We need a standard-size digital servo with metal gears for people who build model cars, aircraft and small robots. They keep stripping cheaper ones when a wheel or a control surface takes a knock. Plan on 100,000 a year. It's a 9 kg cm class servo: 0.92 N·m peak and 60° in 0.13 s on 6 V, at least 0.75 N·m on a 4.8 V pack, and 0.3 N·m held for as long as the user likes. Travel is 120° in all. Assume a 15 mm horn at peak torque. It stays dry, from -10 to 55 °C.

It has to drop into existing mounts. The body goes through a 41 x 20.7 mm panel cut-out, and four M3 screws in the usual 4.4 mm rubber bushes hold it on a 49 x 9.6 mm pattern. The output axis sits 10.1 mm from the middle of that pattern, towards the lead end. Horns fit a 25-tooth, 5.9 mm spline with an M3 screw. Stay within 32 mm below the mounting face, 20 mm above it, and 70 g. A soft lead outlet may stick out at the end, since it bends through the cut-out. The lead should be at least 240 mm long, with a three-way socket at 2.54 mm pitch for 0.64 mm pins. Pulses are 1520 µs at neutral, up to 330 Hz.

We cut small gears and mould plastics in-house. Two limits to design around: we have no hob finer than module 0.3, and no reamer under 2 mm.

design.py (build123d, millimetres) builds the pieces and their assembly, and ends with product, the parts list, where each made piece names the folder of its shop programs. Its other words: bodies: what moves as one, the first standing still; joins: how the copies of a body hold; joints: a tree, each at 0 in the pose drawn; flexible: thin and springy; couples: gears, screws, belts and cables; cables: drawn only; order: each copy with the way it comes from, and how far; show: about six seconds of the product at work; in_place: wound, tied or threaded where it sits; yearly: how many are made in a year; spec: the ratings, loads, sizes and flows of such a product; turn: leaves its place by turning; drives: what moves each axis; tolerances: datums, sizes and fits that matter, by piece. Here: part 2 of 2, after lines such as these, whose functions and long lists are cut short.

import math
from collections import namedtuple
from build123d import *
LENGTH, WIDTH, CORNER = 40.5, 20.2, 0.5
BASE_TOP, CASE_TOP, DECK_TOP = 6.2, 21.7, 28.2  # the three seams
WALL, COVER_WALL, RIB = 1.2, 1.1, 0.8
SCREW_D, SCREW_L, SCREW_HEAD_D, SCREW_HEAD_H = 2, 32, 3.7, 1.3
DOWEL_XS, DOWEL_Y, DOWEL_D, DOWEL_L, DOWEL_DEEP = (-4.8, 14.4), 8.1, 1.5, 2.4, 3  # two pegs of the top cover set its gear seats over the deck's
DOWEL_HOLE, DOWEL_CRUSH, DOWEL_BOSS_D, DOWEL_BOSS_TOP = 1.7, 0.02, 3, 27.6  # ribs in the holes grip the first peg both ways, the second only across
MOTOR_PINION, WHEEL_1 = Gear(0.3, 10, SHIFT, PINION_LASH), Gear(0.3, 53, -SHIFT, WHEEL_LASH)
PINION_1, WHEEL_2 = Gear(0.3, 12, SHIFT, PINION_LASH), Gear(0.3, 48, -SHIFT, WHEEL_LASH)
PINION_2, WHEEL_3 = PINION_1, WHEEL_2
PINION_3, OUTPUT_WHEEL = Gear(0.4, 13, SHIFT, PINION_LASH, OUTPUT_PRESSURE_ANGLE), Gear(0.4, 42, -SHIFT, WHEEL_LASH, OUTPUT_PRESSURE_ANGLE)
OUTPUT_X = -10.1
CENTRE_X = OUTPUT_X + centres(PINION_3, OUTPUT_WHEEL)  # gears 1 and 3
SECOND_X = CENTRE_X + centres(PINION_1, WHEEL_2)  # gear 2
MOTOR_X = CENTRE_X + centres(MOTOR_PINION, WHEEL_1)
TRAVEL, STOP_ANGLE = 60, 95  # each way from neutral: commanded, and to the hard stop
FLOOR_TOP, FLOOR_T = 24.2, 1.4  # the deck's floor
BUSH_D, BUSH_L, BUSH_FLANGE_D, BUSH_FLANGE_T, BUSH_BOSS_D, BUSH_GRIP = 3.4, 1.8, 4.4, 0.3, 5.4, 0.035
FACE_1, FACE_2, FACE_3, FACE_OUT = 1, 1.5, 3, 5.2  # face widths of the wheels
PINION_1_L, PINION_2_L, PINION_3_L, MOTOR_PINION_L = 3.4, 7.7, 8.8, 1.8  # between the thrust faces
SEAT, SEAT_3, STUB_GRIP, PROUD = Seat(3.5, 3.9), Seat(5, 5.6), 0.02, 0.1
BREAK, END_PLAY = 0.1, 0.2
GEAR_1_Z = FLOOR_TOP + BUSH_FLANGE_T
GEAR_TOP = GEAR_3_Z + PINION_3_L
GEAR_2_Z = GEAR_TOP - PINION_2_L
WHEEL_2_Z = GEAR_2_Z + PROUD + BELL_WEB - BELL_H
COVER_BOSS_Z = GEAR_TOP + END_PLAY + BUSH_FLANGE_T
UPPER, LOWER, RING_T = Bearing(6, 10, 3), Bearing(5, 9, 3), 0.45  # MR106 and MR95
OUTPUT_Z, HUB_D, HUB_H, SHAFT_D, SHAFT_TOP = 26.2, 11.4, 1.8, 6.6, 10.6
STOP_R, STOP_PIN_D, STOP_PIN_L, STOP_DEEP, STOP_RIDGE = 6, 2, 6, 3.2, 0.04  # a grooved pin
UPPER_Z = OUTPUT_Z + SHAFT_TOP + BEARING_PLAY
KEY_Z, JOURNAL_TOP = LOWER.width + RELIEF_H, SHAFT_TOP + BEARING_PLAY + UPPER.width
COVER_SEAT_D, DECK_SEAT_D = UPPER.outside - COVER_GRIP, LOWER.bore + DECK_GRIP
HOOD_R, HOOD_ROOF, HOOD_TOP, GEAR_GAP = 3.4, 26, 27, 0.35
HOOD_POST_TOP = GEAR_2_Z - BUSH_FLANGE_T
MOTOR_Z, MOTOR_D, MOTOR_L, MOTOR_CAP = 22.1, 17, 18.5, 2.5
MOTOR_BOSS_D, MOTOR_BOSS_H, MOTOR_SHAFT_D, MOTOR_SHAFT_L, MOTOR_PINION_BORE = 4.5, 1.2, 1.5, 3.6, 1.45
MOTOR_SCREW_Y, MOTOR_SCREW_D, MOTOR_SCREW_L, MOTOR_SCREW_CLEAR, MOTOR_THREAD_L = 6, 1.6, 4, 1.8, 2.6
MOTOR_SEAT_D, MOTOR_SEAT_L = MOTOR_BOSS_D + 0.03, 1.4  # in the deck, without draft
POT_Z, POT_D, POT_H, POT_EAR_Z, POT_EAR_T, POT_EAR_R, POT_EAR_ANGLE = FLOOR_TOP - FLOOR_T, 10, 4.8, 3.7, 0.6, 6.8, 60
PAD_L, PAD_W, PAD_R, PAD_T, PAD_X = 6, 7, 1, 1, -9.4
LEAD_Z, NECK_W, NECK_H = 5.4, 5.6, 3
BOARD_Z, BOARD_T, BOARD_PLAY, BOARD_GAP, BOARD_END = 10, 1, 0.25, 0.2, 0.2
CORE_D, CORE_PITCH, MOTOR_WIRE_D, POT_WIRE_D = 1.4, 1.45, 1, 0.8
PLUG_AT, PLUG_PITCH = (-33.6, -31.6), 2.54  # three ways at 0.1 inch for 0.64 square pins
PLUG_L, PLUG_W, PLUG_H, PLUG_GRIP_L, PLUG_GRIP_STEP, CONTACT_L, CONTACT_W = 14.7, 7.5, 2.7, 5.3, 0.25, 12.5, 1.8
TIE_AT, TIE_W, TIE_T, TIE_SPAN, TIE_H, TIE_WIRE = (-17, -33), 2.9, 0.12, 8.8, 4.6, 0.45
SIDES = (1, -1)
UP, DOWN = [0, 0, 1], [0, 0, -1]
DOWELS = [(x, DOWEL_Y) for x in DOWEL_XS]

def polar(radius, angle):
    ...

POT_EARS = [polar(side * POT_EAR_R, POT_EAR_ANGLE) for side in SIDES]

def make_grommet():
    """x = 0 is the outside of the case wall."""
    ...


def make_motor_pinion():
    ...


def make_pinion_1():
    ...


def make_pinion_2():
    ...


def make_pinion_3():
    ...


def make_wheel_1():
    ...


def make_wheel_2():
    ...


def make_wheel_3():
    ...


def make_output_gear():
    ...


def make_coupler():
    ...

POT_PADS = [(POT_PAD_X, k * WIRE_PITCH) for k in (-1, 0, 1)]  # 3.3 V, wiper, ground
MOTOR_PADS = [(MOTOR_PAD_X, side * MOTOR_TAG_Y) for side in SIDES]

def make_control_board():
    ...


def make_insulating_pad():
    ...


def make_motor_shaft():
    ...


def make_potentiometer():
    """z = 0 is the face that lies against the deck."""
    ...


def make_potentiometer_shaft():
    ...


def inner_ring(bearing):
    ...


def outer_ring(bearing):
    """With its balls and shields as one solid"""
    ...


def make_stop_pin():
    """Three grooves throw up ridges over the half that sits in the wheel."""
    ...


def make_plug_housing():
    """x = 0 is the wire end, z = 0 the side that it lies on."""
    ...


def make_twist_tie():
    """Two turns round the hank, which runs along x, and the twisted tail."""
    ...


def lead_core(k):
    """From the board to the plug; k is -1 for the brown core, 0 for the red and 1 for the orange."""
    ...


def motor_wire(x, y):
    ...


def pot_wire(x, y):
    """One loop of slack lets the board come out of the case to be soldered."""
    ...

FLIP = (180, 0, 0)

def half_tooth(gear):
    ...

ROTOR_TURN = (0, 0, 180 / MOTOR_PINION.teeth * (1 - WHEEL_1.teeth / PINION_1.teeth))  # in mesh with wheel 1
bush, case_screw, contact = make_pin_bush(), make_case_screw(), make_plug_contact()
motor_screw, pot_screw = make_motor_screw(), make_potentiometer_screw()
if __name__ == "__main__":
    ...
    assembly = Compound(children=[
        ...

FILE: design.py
        Location((MOTOR_X, 0, MOTOR_Z)) * make_motor_shaft(),  # Motor shaft-1
        *[Location((MOTOR_X, side * MOTOR_SCREW_Y, FLOOR_TOP)) * motor_screw for side in SIDES],  # Motor screw
        Location((MOTOR_X, 0, MOTOR_Z + MOTOR_SHAFT_L - MOTOR_PINION_L), ROTOR_TURN) * make_motor_pinion(),  # Motor pinion-1
        Location((CENTRE_X, 0, GEAR_1_Z + PROUD), half_tooth(PINION_1)) * make_wheel_1(),  # First wheel-1
        Location((CENTRE_X, 0, GEAR_1_Z), half_tooth(PINION_1)) * make_pinion_1(),  # First pinion-1
        Location((SECOND_X, 0, WHEEL_2_Z), half_tooth(PINION_2)) * make_wheel_2(),  # Second wheel-1
        Location((SECOND_X, 0, GEAR_2_Z), half_tooth(PINION_2)) * make_pinion_2(),  # Second pinion-1
        Location((CENTRE_X, 0, GEAR_TOP - PROUD), FLIP) * make_wheel_3(),  # Third wheel-1
        Location((CENTRE_X, 0, GEAR_TOP), FLIP) * make_pinion_3(),  # Third pinion-1
        Location((OUTPUT_X, 0, OUTPUT_Z)) * make_output_gear(),  # Output gear-1
        Location((OUTPUT_X - STOP_R, 0, OUTPUT_Z + HUB_H + FACE_OUT - STOP_DEEP)) * make_stop_pin(),  # Stop pin-1
        Location((CENTRE_X, 0, GEAR_1_Z), FLIP) * bush,  # Pin bush-1
        *[Location((x, 0, GEAR_TOP + END_PLAY)) * bush for x in (CENTRE_X, SECOND_X)],  # Pin bush
        Location((SECOND_X, 0, GEAR_2_Z), FLIP) * bush,  # Pin bush-4
        Location((OUTPUT_X, 0, UPPER_Z)) * inner_ring(UPPER),  # Upper bearing inner ring-1
        Location((OUTPUT_X, 0, UPPER_Z)) * outer_ring(UPPER),  # Upper bearing outer ring-1
        Location((OUTPUT_X, 0, OUTPUT_Z)) * inner_ring(LOWER),  # Lower bearing inner ring-1
        Location((OUTPUT_X, 0, OUTPUT_Z)) * outer_ring(LOWER),  # Lower bearing outer ring-1
        Location((OUTPUT_X, 0, OUTPUT_Z + KEY_Z + PROUD)) * make_coupler(),  # Coupler-1
        Location((OUTPUT_X, 0, POT_Z)) * make_potentiometer(),  # Potentiometer-1
        Location((OUTPUT_X, 0, POT_Z)) * make_potentiometer_shaft(),  # Potentiometer shaft-1
        *[Location((OUTPUT_X + x, y, POT_Z - POT_EAR_Z - POT_EAR_T), FLIP) * pot_screw for x, y in POT_EARS],  # Potentiometer screw
        Location((PAD_X, 0, POT_Z - POT_H - PAD_T)) * make_insulating_pad(),  # Insulating pad-1
        Location((0, 0, BOARD_Z)) * make_control_board(),  # Control board-1
        Location((-LENGTH / 2, 0, LEAD_Z)) * make_grommet(),  # Grommet-1
        Location((*PLUG_AT, 0)) * make_plug_housing(),  # Plug housing-1
        *[Location((PLUG_AT[0] + 1 - PLUG_L, PLUG_AT[1] + k * PLUG_PITCH, PLUG_H / 2)) * contact for k in (-1, 0, 1)],  # Plug contact
        Location((*TIE_AT, TIE_H / 2 + 2 * TIE_T), (0, 0, 6)) * make_twist_tie(),  # Twist tie-1
    ])

NYLON = {"material": "PA6-GF30", "finish": "#2c2c2e plastic"}
WHEEL_ALLOY = {"material": "aluminium 7075-T6", "finish": "#8a8780 anodised aluminium"}
PINION_STEEL = {"material": "case-hardening steel 16MnCr5", "finish": "steel"}
MOTOR = "brushed DC motor 17 x 18.5, cored, carbon brushes, 6 V, 2 ohm, 24000 rpm, stall 6.6 mN m at 3 A, knurled shaft 1.5"
POT = "servo potentiometer 10 mm, 5k linear, 220 degrees, shaft 3 with two flats"
PLUG = "servo lead 3 x 26 AWG, 265 long, with JR plug: 3-way socket 2.54 mm, 6 V 3 A"
MR106, MR95 = "ball bearing MR106ZZ 6 x 10 x 3", "ball bearing MR95ZZ 5 x 9 x 3"
# The seats' core pins are corrected after the first shots. The meshes run with their centres 0.05 too close or 0.1 too wide (contact ratio 1.2).
SEAT_POSITION, SEAT_SIZE = 0.05, 0.03  # a zone's diameter; each way on the bearings' seats, which grip at either limit
SWING = 18  # degrees by which gear 1 is tipped to pass under the hood


def spindle(name, x):
    return {"name": name, "type": "hinge", "on": "case", "moves": name, "at": [x, 0, DECK_TOP], "axis": UP}


def stage(follows, drive, pinion, wheel, between):
    return {"follows": follows, "drive": drive, "ratio": -wheel.teeth / pinion.teeth, "between": between}


def gear_seats(centre, bearing, *others):
    """Every mesh has a gear on the centre pin: all seats and pegs are held to the joint face, to its seat and to the output bearing's."""
    return {"datums": [[0, -WIDTH / 2 + WALL / 2, DECK_TOP], centre, bearing],
            "features": [{"at": bearing, "size": [-SEAT_SIZE, SEAT_SIZE], "position": SEAT_POSITION}, *[{"at": at, "position": SEAT_POSITION} for at in (centre, *others)]]}


def copies(name, count):
    return [f"{name}-{k + 1}" for k in range(count)]


def put(names, way=None, travel=None):
    return {"put": names} if way is None else {"put": names, "from": way, "travel": travel}


product = {
    "name": "Standard digital metal-gear servo",
    "yearly": 100000,
    "pieces": {
        "Gear deck": {"folder": "gear_deck", **NYLON},
        "Top cover": {"folder": "top_cover", **NYLON},
        "Bottom cover": {"folder": "bottom_cover", **NYLON},
        "Middle case": {"folder": "middle_case", "material": "aluminium 6063-T6", "finish": "#e02a3c anodised aluminium"},
        "Label": {"folder": "label", "material": "PET", "finish": "#f5503c plastic"},
        "Grommet": {"folder": "grommet", "material": "TPE", "finish": "black rubber"},
        "Motor pinion": {"folder": "motor_pinion", "material": "brass C360", "finish": "brass"},
        "First wheel": {"folder": "first_wheel", **WHEEL_ALLOY},
        "Second wheel": {"folder": "second_wheel", **WHEEL_ALLOY},
        "Third wheel": {"folder": "third_wheel", **PINION_STEEL},  # pinion 2 would dent 7075 at 1.2 times stall
        "Output gear": {"folder": "output_gear", **WHEEL_ALLOY, "finish": "aluminium"},  # only its masked shaft stays bright
        "First pinion": {"folder": "first_pinion", "material": "phosphor bronze", "finish": "bronze"},
        "Second pinion": {"folder": "second_pinion", **PINION_STEEL},
        "Third pinion": {"folder": "third_pinion", **PINION_STEEL},
        "Pin bush": {"folder": "pin_bush", "material": "brass C360", "finish": "brass"},
        "Coupler": {"folder": "coupler", "material": "acetal (POM)", "finish": "white plastic"},
        "Control board": {"folder": "control_board", "material": "FR4", "finish": "green"},
        "Insulating pad": {"folder": "insulating_pad", "material": "foam", "finish": "black foam"},
        "Motor": {"bought": MOTOR, "material": "steel", "finish": "zinc steel", "grams": 21,
                  "threads": [{"male": False, "d": MOTOR_SCREW_D, "pitch": 0.35, "from": [0, side * MOTOR_SCREW_Y, 0], "to": [0, side * MOTOR_SCREW_Y, -MOTOR_THREAD_L]} for side in SIDES]},
        "Motor shaft": {"bought": MOTOR, "material": "steel", "finish": "steel", "grams": 0.33},  # the rest of the rotor counts with the can
        "Potentiometer": {"bought": POT, "material": "PBT-GF30", "finish": "black plastic", "grams": 1.1},
        "Potentiometer shaft": {"bought": POT, "material": "brass", "finish": "brass", "grams": 0.6},
        "Upper bearing inner ring": {"bought": MR106, "material": "bearing steel 100Cr6", "finish": "steel", "grams": 0.2},
        "Upper bearing outer ring": {"bought": MR106, "material": "bearing steel 100Cr6", "finish": "steel", "grams": 0.5},
        "Lower bearing inner ring": {"bought": MR95, "material": "bearing steel 100Cr6", "finish": "steel", "grams": 0.18},
        "Lower bearing outer ring": {"bought": MR95, "material": "bearing steel 100Cr6", "finish": "steel", "grams": 0.42},
        "Stop pin": {"bought": "half-length grooved pin 2 x 6, cold-drawn steel, ISO 8745", "material": "steel", "finish": "steel", "grams": 0.14},
        "Case screw": {"bought": "thread-forming pan head screw for plastics 2 x 32, cross recess", "material": "steel", "finish": "blackened steel", "grams": 0.8,
                       "threads": [{"male": True, "d": SCREW_D, "pitch": -0.8, "from": [0, 0, 8 - SCREW_L], "to": [0, 0, -SCREW_L]}]},
        "Motor screw": {"bought": "ISO7045 M1.6x4"},
        "Potentiometer screw": {"bought": "TAPPING 1.7x4"},
        "Plug housing": {"bought": PLUG, "material": "PA6", "finish": "black plastic", "grams": 0.3},  # its cores are among the cables, and their 3 g are not counted
        "Plug contact": {"bought": PLUG, "material": "brass", "finish": "gold", "grams": 0.1},
        "Twist tie": {"bought": "foil twist tie 3 x 80", "material": "PET", "finish": "gold", "grams": 0.04, "flexible": True},
    },
    "bodies": {
        "case": ["Gear deck-1"],
        "output": ["Output gear-1", "Stop pin-1", "Coupler-1", "Potentiometer shaft-1", "Upper bearing inner ring-1", "Lower bearing outer ring-1"],
        "gear 3": ["Third wheel-1", "Third pinion-1"],
        "gear 2": ["Second wheel-1", "Second pinion-1"],
        "gear 1": ["First wheel-1", "First pinion-1"],
        "rotor": ["Motor shaft-1", "Motor pinion-1"],
    },
    # The bearing rings that turn with the output gear slide on it, and are shut in between its shoulders and the pressed rings.
    # The coupler is keyed to the output gear and to the potentiometer's shaft, and grips both by its ribs.
    "joins": [
        ["Motor pinion-1", "Motor shaft-1", "press"],  # the shaft's knurl is drawn smooth
        *[[f"{gear} pinion-1", f"{gear} wheel-1", "press"] for gear in ("First", "Second", "Third")],
        ["Stop pin-1", "Output gear-1", "press"],
        ["Lower bearing inner ring-1", "Gear deck-1", "press"],
        ["Upper bearing outer ring-1", "Top cover-1", "press"],
        ["Pin bush-1", "Gear deck-1", "press"],  # the bushes' knurls are drawn smooth
        ["Pin bush-4", "Gear deck-1", "press"],
        ["Pin bush-2", "Top cover-1", "press"],
        ["Pin bush-3", "Top cover-1", "press"],
        ["Label-1", "Top cover-1", "glue"],
        ["Insulating pad-1", "Potentiometer-1", "glue"],
    ],
    "joints": [
        {**spindle("output", OUTPUT_X), "range": [-TRAVEL, TRAVEL]},  # as commanded; forced by hand, the stop pin meets a post at STOP_ANGLE
        spindle("gear 3", CENTRE_X), spindle("gear 2", SECOND_X), spindle("gear 1", CENTRE_X), spindle("rotor", MOTOR_X),
    ],
    "couples": [
        stage("gear 3", "output", PINION_3, OUTPUT_WHEEL, ["Third pinion-1", "Output gear-1"]),
        stage("gear 2", "gear 3", PINION_2, WHEEL_3, ["Second pinion-1", "Third wheel-1"]),
        stage("gear 1", "gear 2", PINION_1, WHEEL_2, ["First pinion-1", "Second wheel-1"]),
        stage("rotor", "gear 1", MOTOR_PINION, WHEEL_1, ["Motor pinion-1", "First wheel-1"]),
    ],
    # On 4.8 V, through 0.19 ohm of lead, fuse, shunt and bridge and 274 : 1, the motor gives 60 degrees in 0.15 s, and 0.85 N m down to an efficiency of 0.65 (greased: 0.75).
    # On 6 V it would draw 2.7 A. The controller reads shunt R8 and chops the bridge at the current that gives 0.92 N m, set at the final test, 2.4 A at most;
    # after 2 s at that limit it falls back to 0.8 A, the rated torque, which the winding bears for good.
    # Thermistor RT1, at the board's edge and pasted to the motor's seat, makes it lower the current further, to keep the seat at 85 C.
    # The controller's program is not part of this design
    "drives": [{"joint": "output", "by": ["Motor-1", "Motor shaft-1"], "rated": 0.3, "peak": 0.92, "speed": 460, "brake": False}],
    # Supply: 4.8 to 6 V from the receiver on the red and brown cores (26 AWG) to J1, 2.4 A at the limit; the host stops the servo by cutting it.
    # Fuse F1, a fast 3 A chip fuse, comes straight after J1 on the red core, ahead of everything else.
    # Logic: 3.3 V, 10 mA, from regulator U2, for controller U1 and the potentiometer.
    # Pulse: 1520 us at neutral, up to 330 Hz, on the orange core to U1.
    # Motor: MOSFET bridge Q1 to Q4 (12 A), by two red wires from M1; with both its inputs alike it shorts the winding, and brakes.
    # Potentiometer: 3.3 V, wiper and ground, by three wires from RV1; the wiper goes to U1's converter.
    "cables": [
        *[{"d": CORE_D, "finish": colour, "through": lead_core(k)} for k, colour in ((-1, "#5a2f2a plastic"), (0, "#e5302e plastic"), (1, "#f5892a plastic"))],
        *[{"d": MOTOR_WIRE_D, "finish": "red plastic", "through": motor_wire(*pad)} for pad in MOTOR_PADS],
        *[{"d": POT_WIRE_D, "finish": colour, "through": pot_wire(*pad)} for pad, colour in zip(POT_PADS, ("red plastic", "white plastic", "black plastic"))],
    ],
    "order": [
        put(["Gear deck-1"]),
        put(["Pin bush-1", "Pin bush-4"], UP, 12),
        {"group": "gear 1", "steps": [put(["First wheel-1"]), put(["First pinion-1"], UP, 5)]},  # the press closes the pinion's bore, so it is sized last: reamed through again to H7
        {"put": ["@gear 1"], "turn": {"at": [MOTOR_X - HOOD_R + 0.5, 0, GEAR_1_Z + PROUD + FACE_1 / 2], "axis": [0, 1, 0], "angle": SWING},
         "path": [[-polar(2.4, SWING)[0], 0, polar(2.4, SWING)[1]], [0, 0, 12]]},
        {"group": "motor", "steps": [put(["Motor-1", "Motor shaft-1"]), put(["Motor pinion-1"], UP, 5)]},
        put(["@motor"], DOWN, 14),
        put(copies("Motor screw", 2), UP, 20),  # wetted with thread lock, which is no piece
        put(["Lower bearing inner ring-1", "Lower bearing outer ring-1"], UP, 6),  # pressed by its inner ring
        {"group": "gear 2", "steps": [put(["Second wheel-1"]), put(["Second pinion-1"], UP, 7)]},
        put(["@gear 2"], UP, 18),
        {"group": "output gear", "steps": [put(["Output gear-1"]), put(["Stop pin-1"], UP, 16), put(["Coupler-1"], DOWN, 7)]},
        put(["@output gear"], UP, 14),
        {"group": "gear 3", "steps": [put(["Third wheel-1"]), put(["Third pinion-1"], DOWN, 8)]},
        put(["@gear 3"], UP, 24),  # its pin finds the coned mouth of gear 1; the train is then greased, which is no piece
        {"group": "top cover", "steps": [put(["Top cover-1"]), put(["Pin bush-2", "Pin bush-3"], DOWN, 15),
                                         put(["Upper bearing inner ring-1", "Upper bearing outer ring-1"], DOWN, 16), put(["Label-1"], UP, 3)]},  # the bearing by its outer ring
        put(["@top cover"], UP, 20),
        put(["Potentiometer-1", "Potentiometer shaft-1"], DOWN, 16),  # at mid-track, with the stop pin midway and its wires already on
        put(copies("Potentiometer screw", 2), DOWN, 8),
        put(["Insulating pad-1"], DOWN, 6),
        put(["Middle case-1"], DOWN, 22),
        put(["Control board-1"], DOWN, 12),  # programmed at TP1; all wires are soldered just before, with the grommet threaded on the lead, and heat paste is put on RT1
        put(["Grommet-1"], DOWN, 8),
        put(["Bottom cover-1"], DOWN, 12),
        put(copies("Case screw", 4), DOWN, 36),  # to about 130 N each, 18 MPa under the head
        put(["Plug housing-1", *copies("Plug contact", 3)], UP, 6),  # comes crimped on the lead, and is only laid down here
        {"put": ["Twist tie-1"], "in_place": "wound"},
    ],
    "show": [{"move": {"output": TRAVEL}, "seconds": 1}, {"move": {"output": -TRAVEL}, "seconds": 2},
             {"move": {"output": TRAVEL / 2}, "seconds": 1.5}, {"move": {"output": 0}, "seconds": 1}],
    "tolerances": {
        "Gear deck": gear_seats([CENTRE_X + BUSH_D / 2, 0, FLOOR_TOP - 1], [OUTPUT_X + DECK_SEAT_D / 2, 0, OUTPUT_Z + 1],
                                [SECOND_X + BUSH_D / 2, 0, HOOD_POST_TOP - 1], [MOTOR_X + MOTOR_SEAT_D / 2, 0, MOTOR_Z + MOTOR_SEAT_L / 2],
                                *[[x, y, DOWEL_BOSS_TOP - 1] for x, y in DOWELS]),
        "Top cover": gear_seats([CENTRE_X + BUSH_D / 2, 0, COVER_BOSS_Z + 1], [OUTPUT_X + COVER_SEAT_D / 2, 0, UPPER_Z + 1],
                                [SECOND_X + BUSH_D / 2, 0, COVER_BOSS_Z + 1], *[[x, y - DOWEL_D / 2, DOWEL_BOSS_TOP - 1] for x, y in DOWELS]),
    },
    "spec": {"grams": 64, "volts": 6, "celsius": [-10, 55], "mates": [["Output gear-1", "M3"]], "loads": [{"joint": "output", "newton_metres": 0.92}]},
}
